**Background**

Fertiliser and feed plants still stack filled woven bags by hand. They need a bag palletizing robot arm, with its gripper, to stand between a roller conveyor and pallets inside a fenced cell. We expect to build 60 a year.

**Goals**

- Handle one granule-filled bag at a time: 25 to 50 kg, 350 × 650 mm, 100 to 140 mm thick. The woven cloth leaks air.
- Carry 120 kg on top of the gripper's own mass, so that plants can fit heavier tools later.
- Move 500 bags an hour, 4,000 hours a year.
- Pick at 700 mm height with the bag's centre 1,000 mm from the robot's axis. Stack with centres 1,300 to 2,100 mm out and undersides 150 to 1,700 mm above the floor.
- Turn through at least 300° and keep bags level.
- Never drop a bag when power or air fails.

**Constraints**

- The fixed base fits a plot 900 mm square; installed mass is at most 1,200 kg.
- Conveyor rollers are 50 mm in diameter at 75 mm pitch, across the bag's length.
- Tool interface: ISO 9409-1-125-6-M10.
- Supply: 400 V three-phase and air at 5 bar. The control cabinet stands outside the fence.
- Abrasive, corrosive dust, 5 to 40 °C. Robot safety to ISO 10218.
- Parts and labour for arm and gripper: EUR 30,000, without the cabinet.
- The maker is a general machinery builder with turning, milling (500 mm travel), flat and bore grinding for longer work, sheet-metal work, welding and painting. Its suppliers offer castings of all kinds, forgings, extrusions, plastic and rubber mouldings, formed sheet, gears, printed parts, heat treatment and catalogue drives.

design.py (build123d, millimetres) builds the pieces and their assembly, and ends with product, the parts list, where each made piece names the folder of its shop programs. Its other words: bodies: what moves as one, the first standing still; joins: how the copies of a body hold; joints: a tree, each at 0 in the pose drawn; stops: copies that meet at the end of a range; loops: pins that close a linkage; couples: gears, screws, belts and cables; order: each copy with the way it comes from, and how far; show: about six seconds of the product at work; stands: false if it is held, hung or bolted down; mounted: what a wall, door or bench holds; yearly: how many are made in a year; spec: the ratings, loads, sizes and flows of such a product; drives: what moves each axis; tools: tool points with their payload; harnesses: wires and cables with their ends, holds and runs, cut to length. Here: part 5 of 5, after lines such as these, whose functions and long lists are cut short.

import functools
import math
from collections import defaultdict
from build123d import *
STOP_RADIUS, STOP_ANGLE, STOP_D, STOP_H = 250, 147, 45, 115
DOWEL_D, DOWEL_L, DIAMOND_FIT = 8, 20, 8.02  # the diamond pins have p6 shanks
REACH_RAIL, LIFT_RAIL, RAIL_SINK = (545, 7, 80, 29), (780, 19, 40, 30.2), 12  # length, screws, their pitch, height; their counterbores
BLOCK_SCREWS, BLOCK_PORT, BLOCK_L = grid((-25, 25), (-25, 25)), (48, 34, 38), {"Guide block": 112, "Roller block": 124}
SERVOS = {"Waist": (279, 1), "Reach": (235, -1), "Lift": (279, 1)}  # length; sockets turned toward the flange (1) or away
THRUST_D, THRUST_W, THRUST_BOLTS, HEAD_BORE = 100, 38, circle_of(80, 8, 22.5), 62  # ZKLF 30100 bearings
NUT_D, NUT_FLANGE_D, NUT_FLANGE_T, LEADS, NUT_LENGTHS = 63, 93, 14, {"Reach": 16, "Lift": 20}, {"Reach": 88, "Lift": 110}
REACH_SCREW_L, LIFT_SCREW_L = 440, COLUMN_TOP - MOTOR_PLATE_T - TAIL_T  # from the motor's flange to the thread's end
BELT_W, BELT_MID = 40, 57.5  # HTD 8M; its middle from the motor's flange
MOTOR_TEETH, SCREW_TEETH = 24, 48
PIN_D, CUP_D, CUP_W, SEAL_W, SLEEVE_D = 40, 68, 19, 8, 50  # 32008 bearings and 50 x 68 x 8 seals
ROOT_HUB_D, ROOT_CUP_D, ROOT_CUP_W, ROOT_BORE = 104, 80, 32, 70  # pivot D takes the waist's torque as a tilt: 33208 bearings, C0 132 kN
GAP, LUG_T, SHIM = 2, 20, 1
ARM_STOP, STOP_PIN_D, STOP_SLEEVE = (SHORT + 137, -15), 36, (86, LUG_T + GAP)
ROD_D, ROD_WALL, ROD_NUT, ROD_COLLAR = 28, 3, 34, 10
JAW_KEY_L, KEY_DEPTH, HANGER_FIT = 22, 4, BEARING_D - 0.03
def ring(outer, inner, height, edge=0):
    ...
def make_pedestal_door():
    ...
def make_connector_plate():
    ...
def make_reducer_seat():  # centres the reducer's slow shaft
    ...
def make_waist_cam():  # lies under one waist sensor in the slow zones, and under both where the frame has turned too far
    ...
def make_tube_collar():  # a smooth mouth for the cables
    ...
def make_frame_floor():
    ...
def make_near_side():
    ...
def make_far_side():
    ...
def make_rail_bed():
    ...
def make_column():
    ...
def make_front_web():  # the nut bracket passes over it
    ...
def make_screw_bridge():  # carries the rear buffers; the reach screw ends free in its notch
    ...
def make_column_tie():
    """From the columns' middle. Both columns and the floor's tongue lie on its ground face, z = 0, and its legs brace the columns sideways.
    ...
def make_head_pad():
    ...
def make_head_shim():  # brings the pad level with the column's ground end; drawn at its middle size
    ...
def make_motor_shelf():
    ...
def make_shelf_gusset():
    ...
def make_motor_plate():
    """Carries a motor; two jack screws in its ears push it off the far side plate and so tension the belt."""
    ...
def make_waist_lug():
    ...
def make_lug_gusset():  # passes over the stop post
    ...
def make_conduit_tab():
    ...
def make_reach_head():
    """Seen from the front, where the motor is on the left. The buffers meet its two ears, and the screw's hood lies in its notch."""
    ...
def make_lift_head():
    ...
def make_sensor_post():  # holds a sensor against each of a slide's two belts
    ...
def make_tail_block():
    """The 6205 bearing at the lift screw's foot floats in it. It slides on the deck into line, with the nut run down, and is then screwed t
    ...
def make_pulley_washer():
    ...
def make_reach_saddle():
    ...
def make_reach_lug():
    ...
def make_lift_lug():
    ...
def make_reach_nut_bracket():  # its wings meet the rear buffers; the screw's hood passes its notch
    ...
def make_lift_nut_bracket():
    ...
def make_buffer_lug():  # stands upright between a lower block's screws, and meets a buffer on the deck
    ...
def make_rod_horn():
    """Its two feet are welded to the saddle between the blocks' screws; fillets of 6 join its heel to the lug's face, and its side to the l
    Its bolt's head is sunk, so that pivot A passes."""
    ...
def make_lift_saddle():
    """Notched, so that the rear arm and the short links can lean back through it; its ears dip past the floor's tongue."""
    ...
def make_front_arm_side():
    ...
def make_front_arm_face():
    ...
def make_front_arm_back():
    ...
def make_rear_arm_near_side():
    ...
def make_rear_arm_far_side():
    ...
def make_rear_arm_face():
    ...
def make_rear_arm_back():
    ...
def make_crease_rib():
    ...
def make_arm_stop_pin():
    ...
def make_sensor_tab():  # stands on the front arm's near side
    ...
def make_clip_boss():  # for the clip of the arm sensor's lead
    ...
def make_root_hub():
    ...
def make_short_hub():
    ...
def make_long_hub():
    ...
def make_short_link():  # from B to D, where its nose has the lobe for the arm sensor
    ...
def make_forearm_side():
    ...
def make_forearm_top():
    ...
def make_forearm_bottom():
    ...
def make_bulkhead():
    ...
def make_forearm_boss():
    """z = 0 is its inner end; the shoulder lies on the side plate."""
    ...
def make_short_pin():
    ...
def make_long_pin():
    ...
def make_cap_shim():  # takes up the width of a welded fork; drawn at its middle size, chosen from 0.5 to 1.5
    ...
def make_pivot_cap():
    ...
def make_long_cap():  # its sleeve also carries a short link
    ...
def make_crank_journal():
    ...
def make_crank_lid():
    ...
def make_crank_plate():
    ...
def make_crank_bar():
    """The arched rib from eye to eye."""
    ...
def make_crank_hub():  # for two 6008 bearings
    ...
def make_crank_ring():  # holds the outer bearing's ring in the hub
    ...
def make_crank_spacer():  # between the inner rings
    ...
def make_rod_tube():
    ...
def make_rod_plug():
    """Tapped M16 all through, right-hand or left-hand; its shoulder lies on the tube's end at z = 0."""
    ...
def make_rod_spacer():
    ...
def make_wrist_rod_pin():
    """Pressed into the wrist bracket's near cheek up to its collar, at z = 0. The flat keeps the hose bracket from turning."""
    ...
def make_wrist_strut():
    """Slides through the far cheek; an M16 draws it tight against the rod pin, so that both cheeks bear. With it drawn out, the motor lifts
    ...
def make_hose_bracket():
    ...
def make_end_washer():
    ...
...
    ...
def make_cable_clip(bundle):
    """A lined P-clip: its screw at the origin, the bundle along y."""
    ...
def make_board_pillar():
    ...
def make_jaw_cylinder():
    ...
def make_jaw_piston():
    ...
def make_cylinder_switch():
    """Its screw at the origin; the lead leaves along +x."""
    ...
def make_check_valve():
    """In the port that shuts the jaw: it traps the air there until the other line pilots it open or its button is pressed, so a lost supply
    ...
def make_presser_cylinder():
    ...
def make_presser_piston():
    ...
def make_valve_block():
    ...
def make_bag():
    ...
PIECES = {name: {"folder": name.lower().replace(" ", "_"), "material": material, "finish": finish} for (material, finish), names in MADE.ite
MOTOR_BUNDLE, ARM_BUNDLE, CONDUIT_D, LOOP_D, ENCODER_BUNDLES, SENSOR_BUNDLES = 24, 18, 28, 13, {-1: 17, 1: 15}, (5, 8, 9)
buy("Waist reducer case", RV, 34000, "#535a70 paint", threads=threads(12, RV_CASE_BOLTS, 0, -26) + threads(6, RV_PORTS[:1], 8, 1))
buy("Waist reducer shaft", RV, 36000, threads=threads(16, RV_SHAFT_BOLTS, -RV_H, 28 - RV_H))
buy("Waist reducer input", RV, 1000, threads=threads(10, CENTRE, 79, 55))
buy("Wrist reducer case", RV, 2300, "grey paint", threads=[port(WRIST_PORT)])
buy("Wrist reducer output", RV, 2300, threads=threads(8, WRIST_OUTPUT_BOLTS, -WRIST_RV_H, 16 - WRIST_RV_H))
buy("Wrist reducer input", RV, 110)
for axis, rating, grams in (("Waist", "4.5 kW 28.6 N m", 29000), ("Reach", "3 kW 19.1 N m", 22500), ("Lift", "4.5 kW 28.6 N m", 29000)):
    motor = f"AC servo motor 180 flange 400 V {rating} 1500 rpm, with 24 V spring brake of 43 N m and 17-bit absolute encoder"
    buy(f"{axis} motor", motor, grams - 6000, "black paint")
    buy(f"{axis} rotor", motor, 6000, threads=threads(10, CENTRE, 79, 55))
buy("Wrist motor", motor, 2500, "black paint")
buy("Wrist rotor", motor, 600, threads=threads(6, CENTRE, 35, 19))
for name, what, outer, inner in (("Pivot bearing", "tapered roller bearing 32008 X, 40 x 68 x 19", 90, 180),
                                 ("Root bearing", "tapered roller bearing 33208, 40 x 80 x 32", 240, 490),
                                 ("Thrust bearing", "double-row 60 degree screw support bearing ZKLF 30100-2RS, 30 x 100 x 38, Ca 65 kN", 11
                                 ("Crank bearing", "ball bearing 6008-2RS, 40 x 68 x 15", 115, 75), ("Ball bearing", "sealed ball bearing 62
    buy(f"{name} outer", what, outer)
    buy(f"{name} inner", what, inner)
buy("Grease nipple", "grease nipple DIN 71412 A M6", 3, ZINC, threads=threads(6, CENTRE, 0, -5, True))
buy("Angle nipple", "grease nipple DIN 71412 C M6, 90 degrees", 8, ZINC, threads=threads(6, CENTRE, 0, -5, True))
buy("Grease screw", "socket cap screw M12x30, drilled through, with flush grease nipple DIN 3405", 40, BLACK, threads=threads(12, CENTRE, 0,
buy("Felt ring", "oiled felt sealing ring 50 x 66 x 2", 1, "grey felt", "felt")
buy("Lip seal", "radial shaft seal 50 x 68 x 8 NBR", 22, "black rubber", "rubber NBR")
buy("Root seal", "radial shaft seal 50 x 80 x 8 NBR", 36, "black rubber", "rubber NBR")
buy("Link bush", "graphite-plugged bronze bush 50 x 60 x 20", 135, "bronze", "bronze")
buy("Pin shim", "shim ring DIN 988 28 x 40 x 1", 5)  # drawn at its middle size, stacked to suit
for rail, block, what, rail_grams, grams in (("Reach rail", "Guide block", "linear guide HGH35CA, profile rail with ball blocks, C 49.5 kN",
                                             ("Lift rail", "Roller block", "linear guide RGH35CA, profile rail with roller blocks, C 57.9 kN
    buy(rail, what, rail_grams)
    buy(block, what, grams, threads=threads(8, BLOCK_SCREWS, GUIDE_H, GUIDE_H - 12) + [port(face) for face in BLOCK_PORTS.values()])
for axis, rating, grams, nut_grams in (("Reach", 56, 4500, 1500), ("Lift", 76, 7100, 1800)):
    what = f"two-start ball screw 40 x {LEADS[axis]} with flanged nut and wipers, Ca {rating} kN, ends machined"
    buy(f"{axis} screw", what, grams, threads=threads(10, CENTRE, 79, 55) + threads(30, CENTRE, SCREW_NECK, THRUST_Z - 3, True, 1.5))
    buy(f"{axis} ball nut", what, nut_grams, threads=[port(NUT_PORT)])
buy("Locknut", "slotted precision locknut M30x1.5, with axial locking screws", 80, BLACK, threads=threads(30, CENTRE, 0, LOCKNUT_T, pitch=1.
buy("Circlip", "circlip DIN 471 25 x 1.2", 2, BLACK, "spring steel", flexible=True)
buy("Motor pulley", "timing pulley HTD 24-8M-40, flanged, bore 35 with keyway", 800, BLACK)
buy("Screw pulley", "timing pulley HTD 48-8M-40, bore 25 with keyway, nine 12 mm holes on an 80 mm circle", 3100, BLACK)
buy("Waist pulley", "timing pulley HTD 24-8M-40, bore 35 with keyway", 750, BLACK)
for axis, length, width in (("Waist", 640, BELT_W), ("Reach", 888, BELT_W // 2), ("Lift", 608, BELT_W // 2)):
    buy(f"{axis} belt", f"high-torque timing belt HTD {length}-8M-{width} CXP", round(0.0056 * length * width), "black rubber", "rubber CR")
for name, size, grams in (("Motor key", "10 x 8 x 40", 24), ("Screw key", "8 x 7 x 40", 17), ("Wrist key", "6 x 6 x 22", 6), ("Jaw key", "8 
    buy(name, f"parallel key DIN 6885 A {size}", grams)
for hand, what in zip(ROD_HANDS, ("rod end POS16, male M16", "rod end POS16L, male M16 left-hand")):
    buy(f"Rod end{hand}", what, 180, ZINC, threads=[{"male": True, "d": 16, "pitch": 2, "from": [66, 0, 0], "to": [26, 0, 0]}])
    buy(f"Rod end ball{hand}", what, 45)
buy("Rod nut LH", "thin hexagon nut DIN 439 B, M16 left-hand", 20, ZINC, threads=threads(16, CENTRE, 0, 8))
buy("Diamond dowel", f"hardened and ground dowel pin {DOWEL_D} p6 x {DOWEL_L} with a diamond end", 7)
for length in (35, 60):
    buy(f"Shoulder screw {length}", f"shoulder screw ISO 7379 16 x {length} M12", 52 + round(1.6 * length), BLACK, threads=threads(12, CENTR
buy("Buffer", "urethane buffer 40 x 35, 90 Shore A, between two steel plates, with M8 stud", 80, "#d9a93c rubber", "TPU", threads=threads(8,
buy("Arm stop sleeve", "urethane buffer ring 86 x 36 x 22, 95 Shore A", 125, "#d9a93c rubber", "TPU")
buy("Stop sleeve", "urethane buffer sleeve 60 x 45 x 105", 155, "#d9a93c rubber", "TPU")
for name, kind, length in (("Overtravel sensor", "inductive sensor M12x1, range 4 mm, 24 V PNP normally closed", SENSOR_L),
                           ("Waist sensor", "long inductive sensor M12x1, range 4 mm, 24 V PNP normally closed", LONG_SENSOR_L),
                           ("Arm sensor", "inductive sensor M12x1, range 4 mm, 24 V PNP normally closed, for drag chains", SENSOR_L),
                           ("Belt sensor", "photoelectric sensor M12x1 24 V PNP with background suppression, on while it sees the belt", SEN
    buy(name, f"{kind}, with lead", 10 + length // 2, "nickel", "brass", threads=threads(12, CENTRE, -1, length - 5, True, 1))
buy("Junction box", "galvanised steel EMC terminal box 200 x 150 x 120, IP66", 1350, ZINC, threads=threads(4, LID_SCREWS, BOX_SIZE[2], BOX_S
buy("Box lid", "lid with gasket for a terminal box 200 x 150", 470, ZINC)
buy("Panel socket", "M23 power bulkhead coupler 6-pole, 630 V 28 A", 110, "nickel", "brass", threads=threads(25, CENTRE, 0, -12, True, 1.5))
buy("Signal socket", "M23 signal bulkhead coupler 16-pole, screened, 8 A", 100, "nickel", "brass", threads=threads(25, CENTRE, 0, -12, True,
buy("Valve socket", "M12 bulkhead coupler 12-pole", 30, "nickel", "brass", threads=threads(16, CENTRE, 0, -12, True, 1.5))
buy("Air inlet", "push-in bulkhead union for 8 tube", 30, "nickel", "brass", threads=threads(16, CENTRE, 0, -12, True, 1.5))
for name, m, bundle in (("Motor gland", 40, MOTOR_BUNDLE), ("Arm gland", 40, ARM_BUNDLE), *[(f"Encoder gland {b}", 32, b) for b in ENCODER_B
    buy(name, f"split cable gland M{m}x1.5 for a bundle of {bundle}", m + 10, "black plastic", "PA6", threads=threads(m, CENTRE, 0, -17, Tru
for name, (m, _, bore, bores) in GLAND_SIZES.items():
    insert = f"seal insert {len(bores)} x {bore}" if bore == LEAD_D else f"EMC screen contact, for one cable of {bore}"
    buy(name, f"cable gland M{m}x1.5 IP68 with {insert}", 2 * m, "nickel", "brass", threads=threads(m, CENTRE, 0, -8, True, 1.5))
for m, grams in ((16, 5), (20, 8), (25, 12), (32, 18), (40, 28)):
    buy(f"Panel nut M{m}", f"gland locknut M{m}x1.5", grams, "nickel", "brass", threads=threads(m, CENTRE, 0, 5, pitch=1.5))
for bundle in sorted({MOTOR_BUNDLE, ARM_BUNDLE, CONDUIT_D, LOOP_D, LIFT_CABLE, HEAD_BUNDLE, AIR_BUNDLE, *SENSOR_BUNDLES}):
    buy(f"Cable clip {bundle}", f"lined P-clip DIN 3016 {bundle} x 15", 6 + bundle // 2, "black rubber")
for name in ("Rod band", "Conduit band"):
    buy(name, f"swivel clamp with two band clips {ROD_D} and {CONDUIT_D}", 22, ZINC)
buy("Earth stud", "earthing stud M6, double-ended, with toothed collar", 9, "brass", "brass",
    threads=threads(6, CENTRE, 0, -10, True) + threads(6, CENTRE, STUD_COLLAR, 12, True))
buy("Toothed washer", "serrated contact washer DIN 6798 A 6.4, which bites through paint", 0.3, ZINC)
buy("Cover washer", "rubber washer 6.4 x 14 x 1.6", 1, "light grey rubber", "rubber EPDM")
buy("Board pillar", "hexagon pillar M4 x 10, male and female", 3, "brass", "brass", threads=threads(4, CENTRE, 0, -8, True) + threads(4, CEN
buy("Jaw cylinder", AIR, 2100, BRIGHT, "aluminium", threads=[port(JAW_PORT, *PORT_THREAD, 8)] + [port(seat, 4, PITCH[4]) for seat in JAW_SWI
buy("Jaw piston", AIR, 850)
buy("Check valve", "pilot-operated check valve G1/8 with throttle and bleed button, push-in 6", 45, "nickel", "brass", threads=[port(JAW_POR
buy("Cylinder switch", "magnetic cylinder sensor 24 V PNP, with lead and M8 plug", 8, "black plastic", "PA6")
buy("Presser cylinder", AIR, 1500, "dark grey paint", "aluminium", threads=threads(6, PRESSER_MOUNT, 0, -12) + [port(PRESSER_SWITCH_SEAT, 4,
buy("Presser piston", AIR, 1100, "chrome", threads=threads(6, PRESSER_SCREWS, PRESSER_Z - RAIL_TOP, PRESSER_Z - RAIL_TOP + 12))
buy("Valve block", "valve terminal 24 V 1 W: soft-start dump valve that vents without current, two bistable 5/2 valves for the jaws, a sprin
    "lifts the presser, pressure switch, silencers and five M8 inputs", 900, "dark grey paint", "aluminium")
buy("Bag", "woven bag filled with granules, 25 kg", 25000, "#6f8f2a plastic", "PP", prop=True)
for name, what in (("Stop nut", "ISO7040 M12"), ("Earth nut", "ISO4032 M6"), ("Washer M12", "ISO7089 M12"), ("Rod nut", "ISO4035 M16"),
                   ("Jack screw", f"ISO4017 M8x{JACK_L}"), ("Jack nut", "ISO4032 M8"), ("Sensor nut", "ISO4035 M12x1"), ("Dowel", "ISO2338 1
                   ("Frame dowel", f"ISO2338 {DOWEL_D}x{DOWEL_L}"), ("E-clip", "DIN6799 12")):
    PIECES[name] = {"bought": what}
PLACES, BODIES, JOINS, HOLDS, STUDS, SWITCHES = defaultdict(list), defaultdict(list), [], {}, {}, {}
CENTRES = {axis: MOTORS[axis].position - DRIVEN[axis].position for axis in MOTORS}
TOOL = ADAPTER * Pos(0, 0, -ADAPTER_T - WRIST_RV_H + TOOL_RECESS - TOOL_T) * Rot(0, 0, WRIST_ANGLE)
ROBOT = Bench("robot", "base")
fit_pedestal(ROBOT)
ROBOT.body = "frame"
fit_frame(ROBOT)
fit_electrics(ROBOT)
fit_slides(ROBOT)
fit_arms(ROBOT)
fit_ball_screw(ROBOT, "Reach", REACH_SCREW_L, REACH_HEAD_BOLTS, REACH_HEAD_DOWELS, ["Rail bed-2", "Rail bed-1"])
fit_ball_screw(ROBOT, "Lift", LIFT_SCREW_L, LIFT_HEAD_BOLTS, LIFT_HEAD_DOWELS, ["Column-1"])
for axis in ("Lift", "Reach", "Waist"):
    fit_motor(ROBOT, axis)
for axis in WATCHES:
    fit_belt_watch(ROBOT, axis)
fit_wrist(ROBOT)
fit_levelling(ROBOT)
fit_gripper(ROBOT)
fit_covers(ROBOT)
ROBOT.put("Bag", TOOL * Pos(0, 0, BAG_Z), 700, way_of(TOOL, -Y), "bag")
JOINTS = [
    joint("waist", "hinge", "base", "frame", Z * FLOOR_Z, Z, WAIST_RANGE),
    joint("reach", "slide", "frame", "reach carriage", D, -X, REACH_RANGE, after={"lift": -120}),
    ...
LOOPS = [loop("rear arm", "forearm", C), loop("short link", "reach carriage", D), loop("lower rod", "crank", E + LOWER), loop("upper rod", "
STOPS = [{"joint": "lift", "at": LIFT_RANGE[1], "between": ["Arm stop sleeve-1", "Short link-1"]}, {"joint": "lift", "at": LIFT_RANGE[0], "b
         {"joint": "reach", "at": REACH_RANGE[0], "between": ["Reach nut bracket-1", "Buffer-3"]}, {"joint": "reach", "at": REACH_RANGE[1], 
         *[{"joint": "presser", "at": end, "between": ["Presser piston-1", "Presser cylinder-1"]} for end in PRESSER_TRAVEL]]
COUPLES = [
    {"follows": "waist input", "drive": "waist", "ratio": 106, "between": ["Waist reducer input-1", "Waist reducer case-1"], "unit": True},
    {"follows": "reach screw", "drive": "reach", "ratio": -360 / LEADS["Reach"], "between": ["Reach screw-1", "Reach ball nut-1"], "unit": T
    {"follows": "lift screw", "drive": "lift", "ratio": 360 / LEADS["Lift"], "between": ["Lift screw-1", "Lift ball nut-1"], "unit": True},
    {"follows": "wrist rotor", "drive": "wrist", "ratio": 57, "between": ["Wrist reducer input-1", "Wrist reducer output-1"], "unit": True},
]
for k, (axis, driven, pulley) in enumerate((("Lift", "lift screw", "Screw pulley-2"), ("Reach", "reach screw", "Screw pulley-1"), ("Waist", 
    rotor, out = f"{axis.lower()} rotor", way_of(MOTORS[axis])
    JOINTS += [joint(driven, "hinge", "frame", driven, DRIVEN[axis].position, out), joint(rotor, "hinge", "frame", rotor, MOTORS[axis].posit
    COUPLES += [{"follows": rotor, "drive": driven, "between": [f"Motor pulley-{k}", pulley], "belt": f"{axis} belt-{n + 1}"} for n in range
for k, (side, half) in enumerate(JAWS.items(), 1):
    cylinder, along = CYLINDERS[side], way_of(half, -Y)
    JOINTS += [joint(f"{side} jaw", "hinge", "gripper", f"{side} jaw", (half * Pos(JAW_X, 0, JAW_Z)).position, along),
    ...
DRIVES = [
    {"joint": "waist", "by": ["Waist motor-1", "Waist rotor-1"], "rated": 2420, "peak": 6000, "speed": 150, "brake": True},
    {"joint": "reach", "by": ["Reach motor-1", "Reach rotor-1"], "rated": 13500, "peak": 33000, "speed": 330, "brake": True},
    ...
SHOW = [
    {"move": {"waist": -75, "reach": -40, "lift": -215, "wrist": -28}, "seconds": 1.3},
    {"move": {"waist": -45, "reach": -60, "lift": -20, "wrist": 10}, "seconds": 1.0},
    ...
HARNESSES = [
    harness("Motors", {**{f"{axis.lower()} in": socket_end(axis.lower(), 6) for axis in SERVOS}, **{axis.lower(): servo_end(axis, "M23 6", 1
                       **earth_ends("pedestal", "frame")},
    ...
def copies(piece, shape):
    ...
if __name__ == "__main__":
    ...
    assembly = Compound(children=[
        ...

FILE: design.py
        *copies("Waist cam", make_waist_cam()),  # Waist cam
        *copies("Reducer seat", make_reducer_seat()),  # Reducer seat
        *copies("Tube collar", make_tube_collar()),  # Tube collar
        *copies("Frame floor", make_frame_floor()),  # Frame floor
        *copies("Waist lug", make_waist_lug()),  # Waist lug
        *copies("Lug gusset", make_lug_gusset()),  # Lug gusset
        *copies("Pulley washer", make_pulley_washer()),  # Pulley washer
        *copies("Tail block", make_tail_block()),  # Tail block
        *copies("Far side", make_far_side()),  # Far side
        *copies("Head pad", make_head_pad()),  # Head pad
        *copies("Motor shelf", make_motor_shelf()),  # Motor shelf
        *copies("Shelf gusset", make_shelf_gusset()),  # Shelf gusset
        *copies("Cover post", make_cover_post()),  # Cover post
        *copies("Column", make_column()),  # Column
        *copies("Screw bridge", make_screw_bridge()),  # Screw bridge
        *copies("Rail bed", make_rail_bed()),  # Rail bed
        *copies("Front web", make_front_web()),  # Front web
        *copies("Near side", make_near_side()),  # Near side
        *copies("Conduit tab", make_conduit_tab()),  # Conduit tab
        *copies("Column tie", make_column_tie()),  # Column tie
        *copies("Junction board", make_junction_board()),  # Junction board
        *copies("Lift saddle", make_lift_saddle()),  # Lift saddle
        *copies("Lift lug", make_lift_lug()),  # Lift lug
        *copies("Lift nut bracket", make_lift_nut_bracket()),  # Lift nut bracket
        *copies("Buffer lug", make_buffer_lug()),  # Buffer lug
        *copies("Reach saddle", make_reach_saddle()),  # Reach saddle
        *copies("Reach lug", make_reach_lug()),  # Reach lug
        *copies("Rod horn", make_rod_horn()),  # Rod horn
        *copies("Reach nut bracket", make_reach_nut_bracket()),  # Reach nut bracket
        *copies("Rail hood", make_rail_hood()),  # Rail hood
        *copies("Rear arm near side", make_rear_arm_near_side()),  # Rear arm near side
        *copies("Short hub", make_short_hub()),  # Short hub
        *copies("Long hub", make_long_hub()),  # Long hub
        *copies("Rear arm face", make_rear_arm_face()),  # Rear arm face
        *copies("Rear arm back", make_rear_arm_back()),  # Rear arm back
        *copies("Rear arm far side", make_rear_arm_far_side()),  # Rear arm far side
        *copies("Crease rib", make_crease_rib()),  # Crease rib
        *copies("Arm stop pin", make_arm_stop_pin()),  # Arm stop pin
        *copies("Short pin", make_short_pin()),  # Short pin
        *copies("Cap shim", make_cap_shim()),  # Cap shim
        *copies("Pivot cap", make_pivot_cap()),  # Pivot cap
        *copies("Short link", make_short_link()),  # Short link
        *copies("Front arm side", make_front_arm_side()),  # Front arm side
        *copies("Front arm face", make_front_arm_face()),  # Front arm face
        *copies("Front arm back", make_front_arm_back()),  # Front arm back
        *copies("Root hub", make_root_hub()),  # Root hub
        *copies("Sensor tab", make_sensor_tab()),  # Sensor tab
        *copies("Clip boss", make_clip_boss()),  # Clip boss
        *copies("Long pin", make_long_pin()),  # Long pin
        *copies("Long cap", make_long_cap()),  # Long cap
        *copies("Forearm side", make_forearm_side()),  # Forearm side
        *copies("Bulkhead", make_bulkhead()),  # Bulkhead
        *copies("Forearm top", make_forearm_top()),  # Forearm top
        *copies("Forearm bottom", make_forearm_bottom()),  # Forearm bottom

        *copies("Forearm boss", make_forearm_boss()),  # Forearm boss
        *copies("Crank journal", make_crank_journal()),  # Crank journal
        *copies("Reach head", make_reach_head()),  # Reach head
        *copies("Screw hood", make_screw_hood()),  # Screw hood
        *copies("Head shim", make_head_shim()),  # Head shim
        *copies("Lift head", make_lift_head()),  # Lift head
        *copies("Motor plate", make_motor_plate()),  # Motor plate
        *copies("Sensor post", make_sensor_post()),  # Sensor post
        *copies("Motor adapter", make_motor_adapter()),  # Motor adapter
        *copies("Wrist bracket", make_wrist_bracket()),  # Wrist bracket
        *copies("Wrist rod pin", make_wrist_rod_pin()),  # Wrist rod pin
        *copies("Wrist strut", make_wrist_strut()),  # Wrist strut
        *copies("Tool flange", make_tool_flange()),  # Tool flange
        *copies("Rod tube", make_rod_tube()),  # Rod tube
        *copies("Rod plug", make_rod_plug()),  # Rod plug
        *copies("Rod plug LH", make_rod_plug()),  # Rod plug LH
        *copies("Crank plate", make_crank_plate()),  # Crank plate
        *copies("Crank bar", make_crank_bar()),  # Crank bar
        *copies("Crank hub", make_crank_hub()),  # Crank hub
        *copies("Crank spacer", make_crank_spacer()),  # Crank spacer
        *copies("Crank ring", make_crank_ring()),  # Crank ring
        *copies("Crank lid", make_crank_lid()),  # Crank lid
        *copies("Rod spacer", make_rod_spacer()),  # Rod spacer
        *copies("Hose bracket", make_hose_bracket()),  # Hose bracket
        *copies("Gripper plate", make_gripper_plate()),  # Gripper plate
        *copies("Cross rail", make_cross_rail()),  # Cross rail
        *copies("Jaw shaft", make_jaw_shaft()),  # Jaw shaft
        *copies("Jaw lever", make_jaw_lever()),  # Jaw lever
        *copies("Jaw hanger", make_jaw_hanger()),  # Jaw hanger
        *copies("Jaw spacer", make_jaw_spacer()),  # Jaw spacer
        *copies("Swing arm", make_swing_arm()),  # Swing arm
        *copies("End washer", make_end_washer()),  # End washer
        *copies("Finger bar", make_finger_bar()),  # Finger bar
        *copies("Finger", make_finger()),  # Finger
        *copies("Jaw plate", make_jaw_plate()),  # Jaw plate
        *copies("End tie", make_end_tie()),  # End tie
        *copies("Cylinder anchor", make_cylinder_anchor()),  # Cylinder anchor
        *copies("Anchor pin", make_anchor_pin()),  # Anchor pin
        *copies("Clevis pin", make_clevis_pin()),  # Clevis pin
        *copies("Gripper neck", make_gripper_neck()),  # Gripper neck
        *copies("Presser plate", make_presser_plate()),  # Presser plate
        *copies("Connector plate", make_connector_plate()),  # Connector plate
        *copies("Pedestal door", make_pedestal_door()),  # Pedestal door
        *copies("Front apron", make_front_apron()),  # Front apron
        *copies("Rear panel", make_rear_panel()),  # Rear panel
        *copies("Near cover", make_near_cover()),  # Near cover
        *copies("Vent grille", make_vent_grille()),  # Vent grille
        *copies("Far cover", make_far_cover()),  # Far cover
        *copies("Cable clip 24", make_cable_clip(24)),  # Cable clip 24
        *copies("Cable clip 18", make_cable_clip(18)),  # Cable clip 18
        *copies("Stop sleeve", ring(60, STOP_D + 0.2, STOP_H - 10, 2)),  # Stop sleeve
        *copies("Waist reducer shaft", make_waist_reducer_shaft()),  # Waist reducer shaft
        *copies("Waist reducer case", make_waist_reducer_case()),  # Waist reducer case
        *copies("Waist reducer input", make_waist_reducer_input()),  # Waist reducer input
        *copies("Frame dowel", make_dowel(DOWEL_D, DOWEL_L)),  # Frame dowel
        *copies("Diamond dowel", make_diamond_dowel()),  # Diamond dowel
        *copies("Grease nipple", make_grease_nipple()),  # Grease nipple
        *copies("Angle nipple", make_angle_nipple()),  # Angle nipple
        *copies("Motor key", make_key(10, 8, KEY_L)),  # Motor key
        *copies("Waist pulley", make_pulley(MOTOR_TEETH, 35, 10, 52, 6)),  # Waist pulley
        *copies("Waist sensor", make_sensor(LONG_SENSOR_L)),  # Waist sensor
        *copies("Sensor nut", make_nut(12, 18, 6)),  # Sensor nut
        *copies("Lift rail", make_rail(LIFT_RAIL)),  # Lift rail
        *copies("Arm stop sleeve", ring(STOP_SLEEVE[0], STOP_PIN_D + 0.2, STOP_SLEEVE[1])),  # Arm stop sleeve
        *copies("Washer M12", ring(24, 13, 2.5)),  # Washer M12
        *copies("Stop nut", make_stop_nut()),  # Stop nut
        *copies("Arm sensor", make_sensor()),  # Arm sensor
        *copies("Cable clip 5", make_cable_clip(5)),  # Cable clip 5
        *copies("Buffer", make_buffer()),  # Buffer
        *copies("Reach rail", make_rail(REACH_RAIL)),  # Reach rail
        *copies("Earth stud", make_earth_stud()),  # Earth stud
        *copies("Earth nut", make_nut(6, 10, 5.2)),  # Earth nut
        *copies("Arm gland", make_bulkhead_fitting(40, 46, 42, ARM_BUNDLE, 17)),  # Arm gland
        *copies("Panel nut M40", make_nut(40, 46, 5)),  # Panel nut M40
        *copies("Encoder gland 17", make_bulkhead_fitting(32, 36, 33, ENCODER_BUNDLES[-1], 17)),  # Encoder gland 17
        *copies("Panel nut M32", make_nut(32, 36, 5)),  # Panel nut M32
        *copies("Motor gland", make_bulkhead_fitting(40, 46, 42, MOTOR_BUNDLE, 17)),  # Motor gland
        *copies("Encoder gland 15", make_bulkhead_fitting(32, 36, 33, ENCODER_BUNDLES[1], 17)),  # Encoder gland 15
        *copies("Overtravel sensor", make_sensor()),  # Overtravel sensor
        *copies("Cable clip 8", make_cable_clip(8)),  # Cable clip 8
        *copies("Cable clip 9", make_cable_clip(9)),  # Cable clip 9
        *copies("Cable clip 12", make_cable_clip(12)),  # Cable clip 12
        *copies("Cable clip 28", make_cable_clip(28)),  # Cable clip 28
        *copies("Junction box", make_junction_box()),  # Junction box
        *copies("Six-lead gland", make_box_gland("Six-lead gland")),  # Six-lead gland
        *copies("Panel nut M25", make_nut(25, 30, 5)),  # Panel nut M25
        *copies("Box gland 9", make_box_gland("Box gland 9")),  # Box gland 9
        *copies("Panel nut M20", make_nut(20, 24, 5)),  # Panel nut M20
        *copies("Box gland 5", make_box_gland("Box gland 5")),  # Box gland 5
        *copies("Panel nut M16", make_nut(16, 19, 5)),  # Panel nut M16
        *copies("Four-lead gland", make_box_gland("Four-lead gland")),  # Four-lead gland
        *copies("Lead gland", make_box_gland("Lead gland")),  # Lead gland
        *copies("Board pillar", make_board_pillar()),  # Board pillar
        *copies("Guide block", make_guide_block(REACH_RAIL, BLOCK_L["Guide block"])),  # Guide block
        *copies("Roller block", make_guide_block(LIFT_RAIL, BLOCK_L["Roller block"])),  # Roller block
        *copies("Pivot bearing outer", make_bearing_cup()),  # Pivot bearing outer
        *copies("Pivot bearing inner", make_bearing_cone()),  # Pivot bearing inner
        *copies("Lip seal", make_lip_seal()),  # Lip seal
        *copies("Root bearing outer", make_root_bearing_cup()),  # Root bearing outer
        *copies("Root bearing inner", make_root_bearing_cone()),  # Root bearing inner
        *copies("Root seal", make_lip_seal(ROOT_CUP_D)),  # Root seal
        *copies("Pin shim", ring(39.9, 28, SHIM)),  # Pin shim
        *copies("Grease screw", make_grease_screw()),  # Grease screw
        *copies("Link bush", make_link_bush()),  # Link bush
        *copies("Felt ring", ring(66, SLEEVE_D, GAP)),  # Felt ring
        *copies("Reach screw", make_ball_screw(REACH_SCREW_L, tail_bearing=False)),  # Reach screw
        *copies("Reach ball nut", make_ball_nut(NUT_LENGTHS["Reach"])),  # Reach ball nut
        *copies("Thrust bearing outer", make_thrust_bearing_outer()),  # Thrust bearing outer
        *copies("Thrust bearing inner", make_inner_ring(30, 56, THRUST_W)),  # Thrust bearing inner
        *copies("Locknut", make_locknut()),  # Locknut
        *copies("Screw key", make_key(8, 7, KEY_L)),  # Screw key
        *copies("Screw pulley", make_pulley(SCREW_TEETH, 25, 8, 45, SCREW_NECK, lockable=True)),  # Screw pulley
        *copies("Lift screw", make_ball_screw(LIFT_SCREW_L, tail_bearing=True)),  # Lift screw
        *copies("Lift ball nut", make_ball_nut(NUT_LENGTHS["Lift"])),  # Lift ball nut
        *copies("Ball bearing outer", make_outer_ring(52, 33.6, 15)),  # Ball bearing outer
        *copies("Ball bearing inner", make_inner_ring(25, 33.6, 15)),  # Ball bearing inner
        *copies("Circlip", make_clip_ring(30, 23.9, 1.2, 4)),  # Circlip
        *copies("Jack screw", make_jack_screw()),  # Jack screw
        *copies("Jack nut", make_nut(8, 13, 6.8)),  # Jack nut
        *copies("Lift motor", make_servo_motor(*SERVOS["Lift"])),  # Lift motor
        *copies("Lift rotor", make_servo_rotor()),  # Lift rotor
        *copies("Motor pulley", make_pulley(MOTOR_TEETH, 35, 10, 52, 6, flanged=True)),  # Motor pulley
        *copies("Lift belt", make_belt(SCREW_TEETH, CENTRES["Lift"].length, BELT_W / 2)),  # Lift belt
        *copies("Reach motor", make_servo_motor(*SERVOS["Reach"])),  # Reach motor
        *copies("Reach rotor", make_servo_rotor()),  # Reach rotor
        *copies("Reach belt", make_belt(SCREW_TEETH, CENTRES["Reach"].length, BELT_W / 2)),  # Reach belt
        *copies("Waist motor", make_servo_motor(*SERVOS["Waist"])),  # Waist motor
        *copies("Waist rotor", make_servo_rotor()),  # Waist rotor
        *copies("Waist belt", make_belt(MOTOR_TEETH, CENTRES["Waist"].length)),  # Waist belt
        *copies("Belt sensor", make_sensor()),  # Belt sensor
        *copies("Wrist motor", make_wrist_motor()),  # Wrist motor
        *copies("Wrist rotor", make_wrist_rotor()),  # Wrist rotor
        *copies("Wrist key", make_key(6, 6, 22)),  # Wrist key
        *copies("Wrist reducer input", make_wrist_reducer_input()),  # Wrist reducer input
        *copies("Wrist reducer case", make_wrist_reducer_case()),  # Wrist reducer case
        *copies("Wrist reducer output", make_wrist_reducer_output()),  # Wrist reducer output
        *copies("Dowel", make_dowel(10, 50)),  # Dowel
        *copies("Rod nut", make_nut(16, 24, 8)),  # Rod nut
        *copies("Rod end", make_rod_end()),  # Rod end
        *copies("Rod end ball", make_rod_end_ball()),  # Rod end ball
        *copies("Rod nut LH", make_nut(16, 24, 8)),  # Rod nut LH
        *copies("Rod end LH", make_rod_end()),  # Rod end LH
        *copies("Rod end ball LH", make_rod_end_ball()),  # Rod end ball LH
        *copies("Rod band", make_clamp_band(ROD_D)),  # Rod band
        *copies("Conduit band", make_clamp_band(CONDUIT_D)),  # Conduit band
        *copies("Crank bearing outer", make_outer_ring(68, 49, 15)),  # Crank bearing outer
        *copies("Crank bearing inner", make_inner_ring(40, 49, 15)),  # Crank bearing inner
        *copies("Shoulder screw 35", make_shoulder_screw(35)),  # Shoulder screw 35
        *copies("Shoulder screw 60", make_shoulder_screw(60)),  # Shoulder screw 60
        *copies("Cable clip 13", make_cable_clip(13)),  # Cable clip 13
        *copies("Presser cylinder", make_presser_cylinder()),  # Presser cylinder
        *copies("Presser piston", make_presser_piston()),  # Presser piston
        *copies("Valve block", make_valve_block()),  # Valve block
        *copies("Cable clip 15", make_cable_clip(15)),  # Cable clip 15
        *copies("Jaw key", make_key(8, 7, JAW_KEY_L)),  # Jaw key
        *copies("Jaw cylinder", make_jaw_cylinder()),  # Jaw cylinder
        *copies("Jaw piston", make_jaw_piston()),  # Jaw piston
        *copies("Check valve", make_check_valve()),  # Check valve
        *copies("Cylinder switch", make_cylinder_switch()),  # Cylinder switch
        *copies("E-clip", make_clip_ring(23, 12, 1.3, 10.4)),  # E-clip
        *copies("Panel socket", make_bulkhead_fitting(25, 30, 23)),  # Panel socket
        *copies("Signal socket", make_bulkhead_fitting(25, 30, 23)),  # Signal socket
        *copies("Valve socket", make_bulkhead_fitting(16, 19, 12)),  # Valve socket
        *copies("Air inlet", make_bulkhead_fitting(16, 19, 15, 6)),  # Air inlet
        *copies("Box lid", make_box_lid()),  # Box lid
        *copies("Cover washer", ring(14, 6.4, 1.6)),  # Cover washer
        *copies("Toothed washer", ring(11, 6.4, TOOTHED_T)),  # Toothed washer
        *copies("Bag", make_bag()),  # Bag
        *copies("Button screw M6x10", make_screw("ISO7380", 6, 10)),  # Button screw M6x10
        *copies("Cap screw M16x90", make_screw("ISO4762", 16, 90)),  # Cap screw M16x90
        *copies("Cap screw M20x50", make_screw("ISO4762", 20, 50)),  # Cap screw M20x50
        *copies("Cap screw M12x45", make_screw("ISO4762", 12, 45)),  # Cap screw M12x45
        *copies("Countersunk screw M10x30", make_screw("ISO10642", 10, 30)),  # Countersunk screw M10x30
        *copies("Cap screw M8x35", make_screw("ISO4762", 8, 35)),  # Cap screw M8x35
        *copies("Cap screw M10x30", make_screw("ISO4762", 10, 30)),  # Cap screw M10x30
        *copies("Button screw M8x40", make_screw("ISO7380", 8, 40)),  # Button screw M8x40
        *copies("Cap screw M8x25", make_screw("ISO4762", 8, 25)),  # Cap screw M8x25
        *copies("Button screw M4x8", make_screw("ISO7380", 4, 8)),  # Button screw M4x8
        *copies("Cap screw M6x20", make_screw("ISO4762", 6, 20)),  # Cap screw M6x20
        *copies("Cap screw M12x30", make_screw("ISO4762", 12, 30)),  # Cap screw M12x30
        *copies("Cap screw M8x30", make_screw("ISO4762", 8, 30)),  # Cap screw M8x30
        *copies("Cap screw M8x50", make_screw("ISO4762", 8, 50)),  # Cap screw M8x50
        *copies("Cap screw M12x40", make_screw("ISO4762", 12, 40)),  # Cap screw M12x40
        *copies("Cap screw M12x35", make_screw("ISO4762", 12, 35)),  # Cap screw M12x35
        *copies("Cap screw M6x55", make_screw("ISO4762", 6, 55)),  # Cap screw M6x55
        *copies("Countersunk screw M6x16", make_screw("ISO10642", 6, 16)),  # Countersunk screw M6x16
        *copies("Cap screw M5x16", make_screw("ISO4762", 5, 16)),  # Cap screw M5x16
        *copies("Cap screw M6x45", make_screw("ISO4762", 6, 45)),  # Cap screw M6x45
        *copies("Cap screw M8x20", make_screw("ISO4762", 8, 20)),  # Cap screw M8x20
        *copies("Button screw M5x10", make_screw("ISO7380", 5, 10)),  # Button screw M5x10
        *copies("Cap screw M12x100", make_screw("ISO4762", 12, 100)),  # Cap screw M12x100
        *copies("Countersunk screw M6x20", make_screw("ISO10642", 6, 20)),  # Countersunk screw M6x20
        *copies("Button screw M6x16", make_screw("ISO7380", 6, 16)),  # Button screw M6x16
        *copies("Button screw M8x16", make_screw("ISO7380", 8, 16)),  # Button screw M8x16
        *copies("Button screw M5x30", make_screw("ISO7380", 5, 30)),  # Button screw M5x30
        *copies("Cap screw M10x50", make_screw("ISO4762", 10, 50)),  # Cap screw M10x50
        *copies("Cap screw M8x40", make_screw("ISO4762", 8, 40)),  # Cap screw M8x40
        *copies("Countersunk screw M10x35", make_screw("ISO10642", 10, 35)),  # Countersunk screw M10x35
        *copies("Countersunk screw M8x30", make_screw("ISO10642", 8, 30)),  # Countersunk screw M8x30
        *copies("Cap screw M10x65", make_screw("ISO4762", 10, 65)),  # Cap screw M10x65
        *copies("Button screw M6x12", make_screw("ISO7380", 6, 12)),  # Button screw M6x12
        *copies("Button screw M10x16", make_screw("ISO7380", 10, 16)),  # Button screw M10x16
        *copies("Cap screw M16x140", make_screw("ISO4762", 16, 140)),  # Cap screw M16x140
    ])

product = {
    "name": "Bag palletizing robot",
    "yearly": 60,
    "pieces": PIECES,
    "bodies": dict(BODIES),
    "joins": JOINS,
    "joints": JOINTS,
    "loops": LOOPS,
    "stops": STOPS,
    "couples": COUPLES,
    "drives": DRIVES,
    "tools": [{"on": "Tool flange-1", "at": list(TOOL.position), "payload_kg": 120}],  # on top of the gripper
    "harnesses": HARNESSES,
    "order": ROBOT.steps,
    "show": SHOW,
    "stands": False,
    "mounted": ["Floor ring-1"],
    "spec": {"grams": 990000, "volts": 400, "mates": [["Tool flange-1", "PCD 125"]]},
}
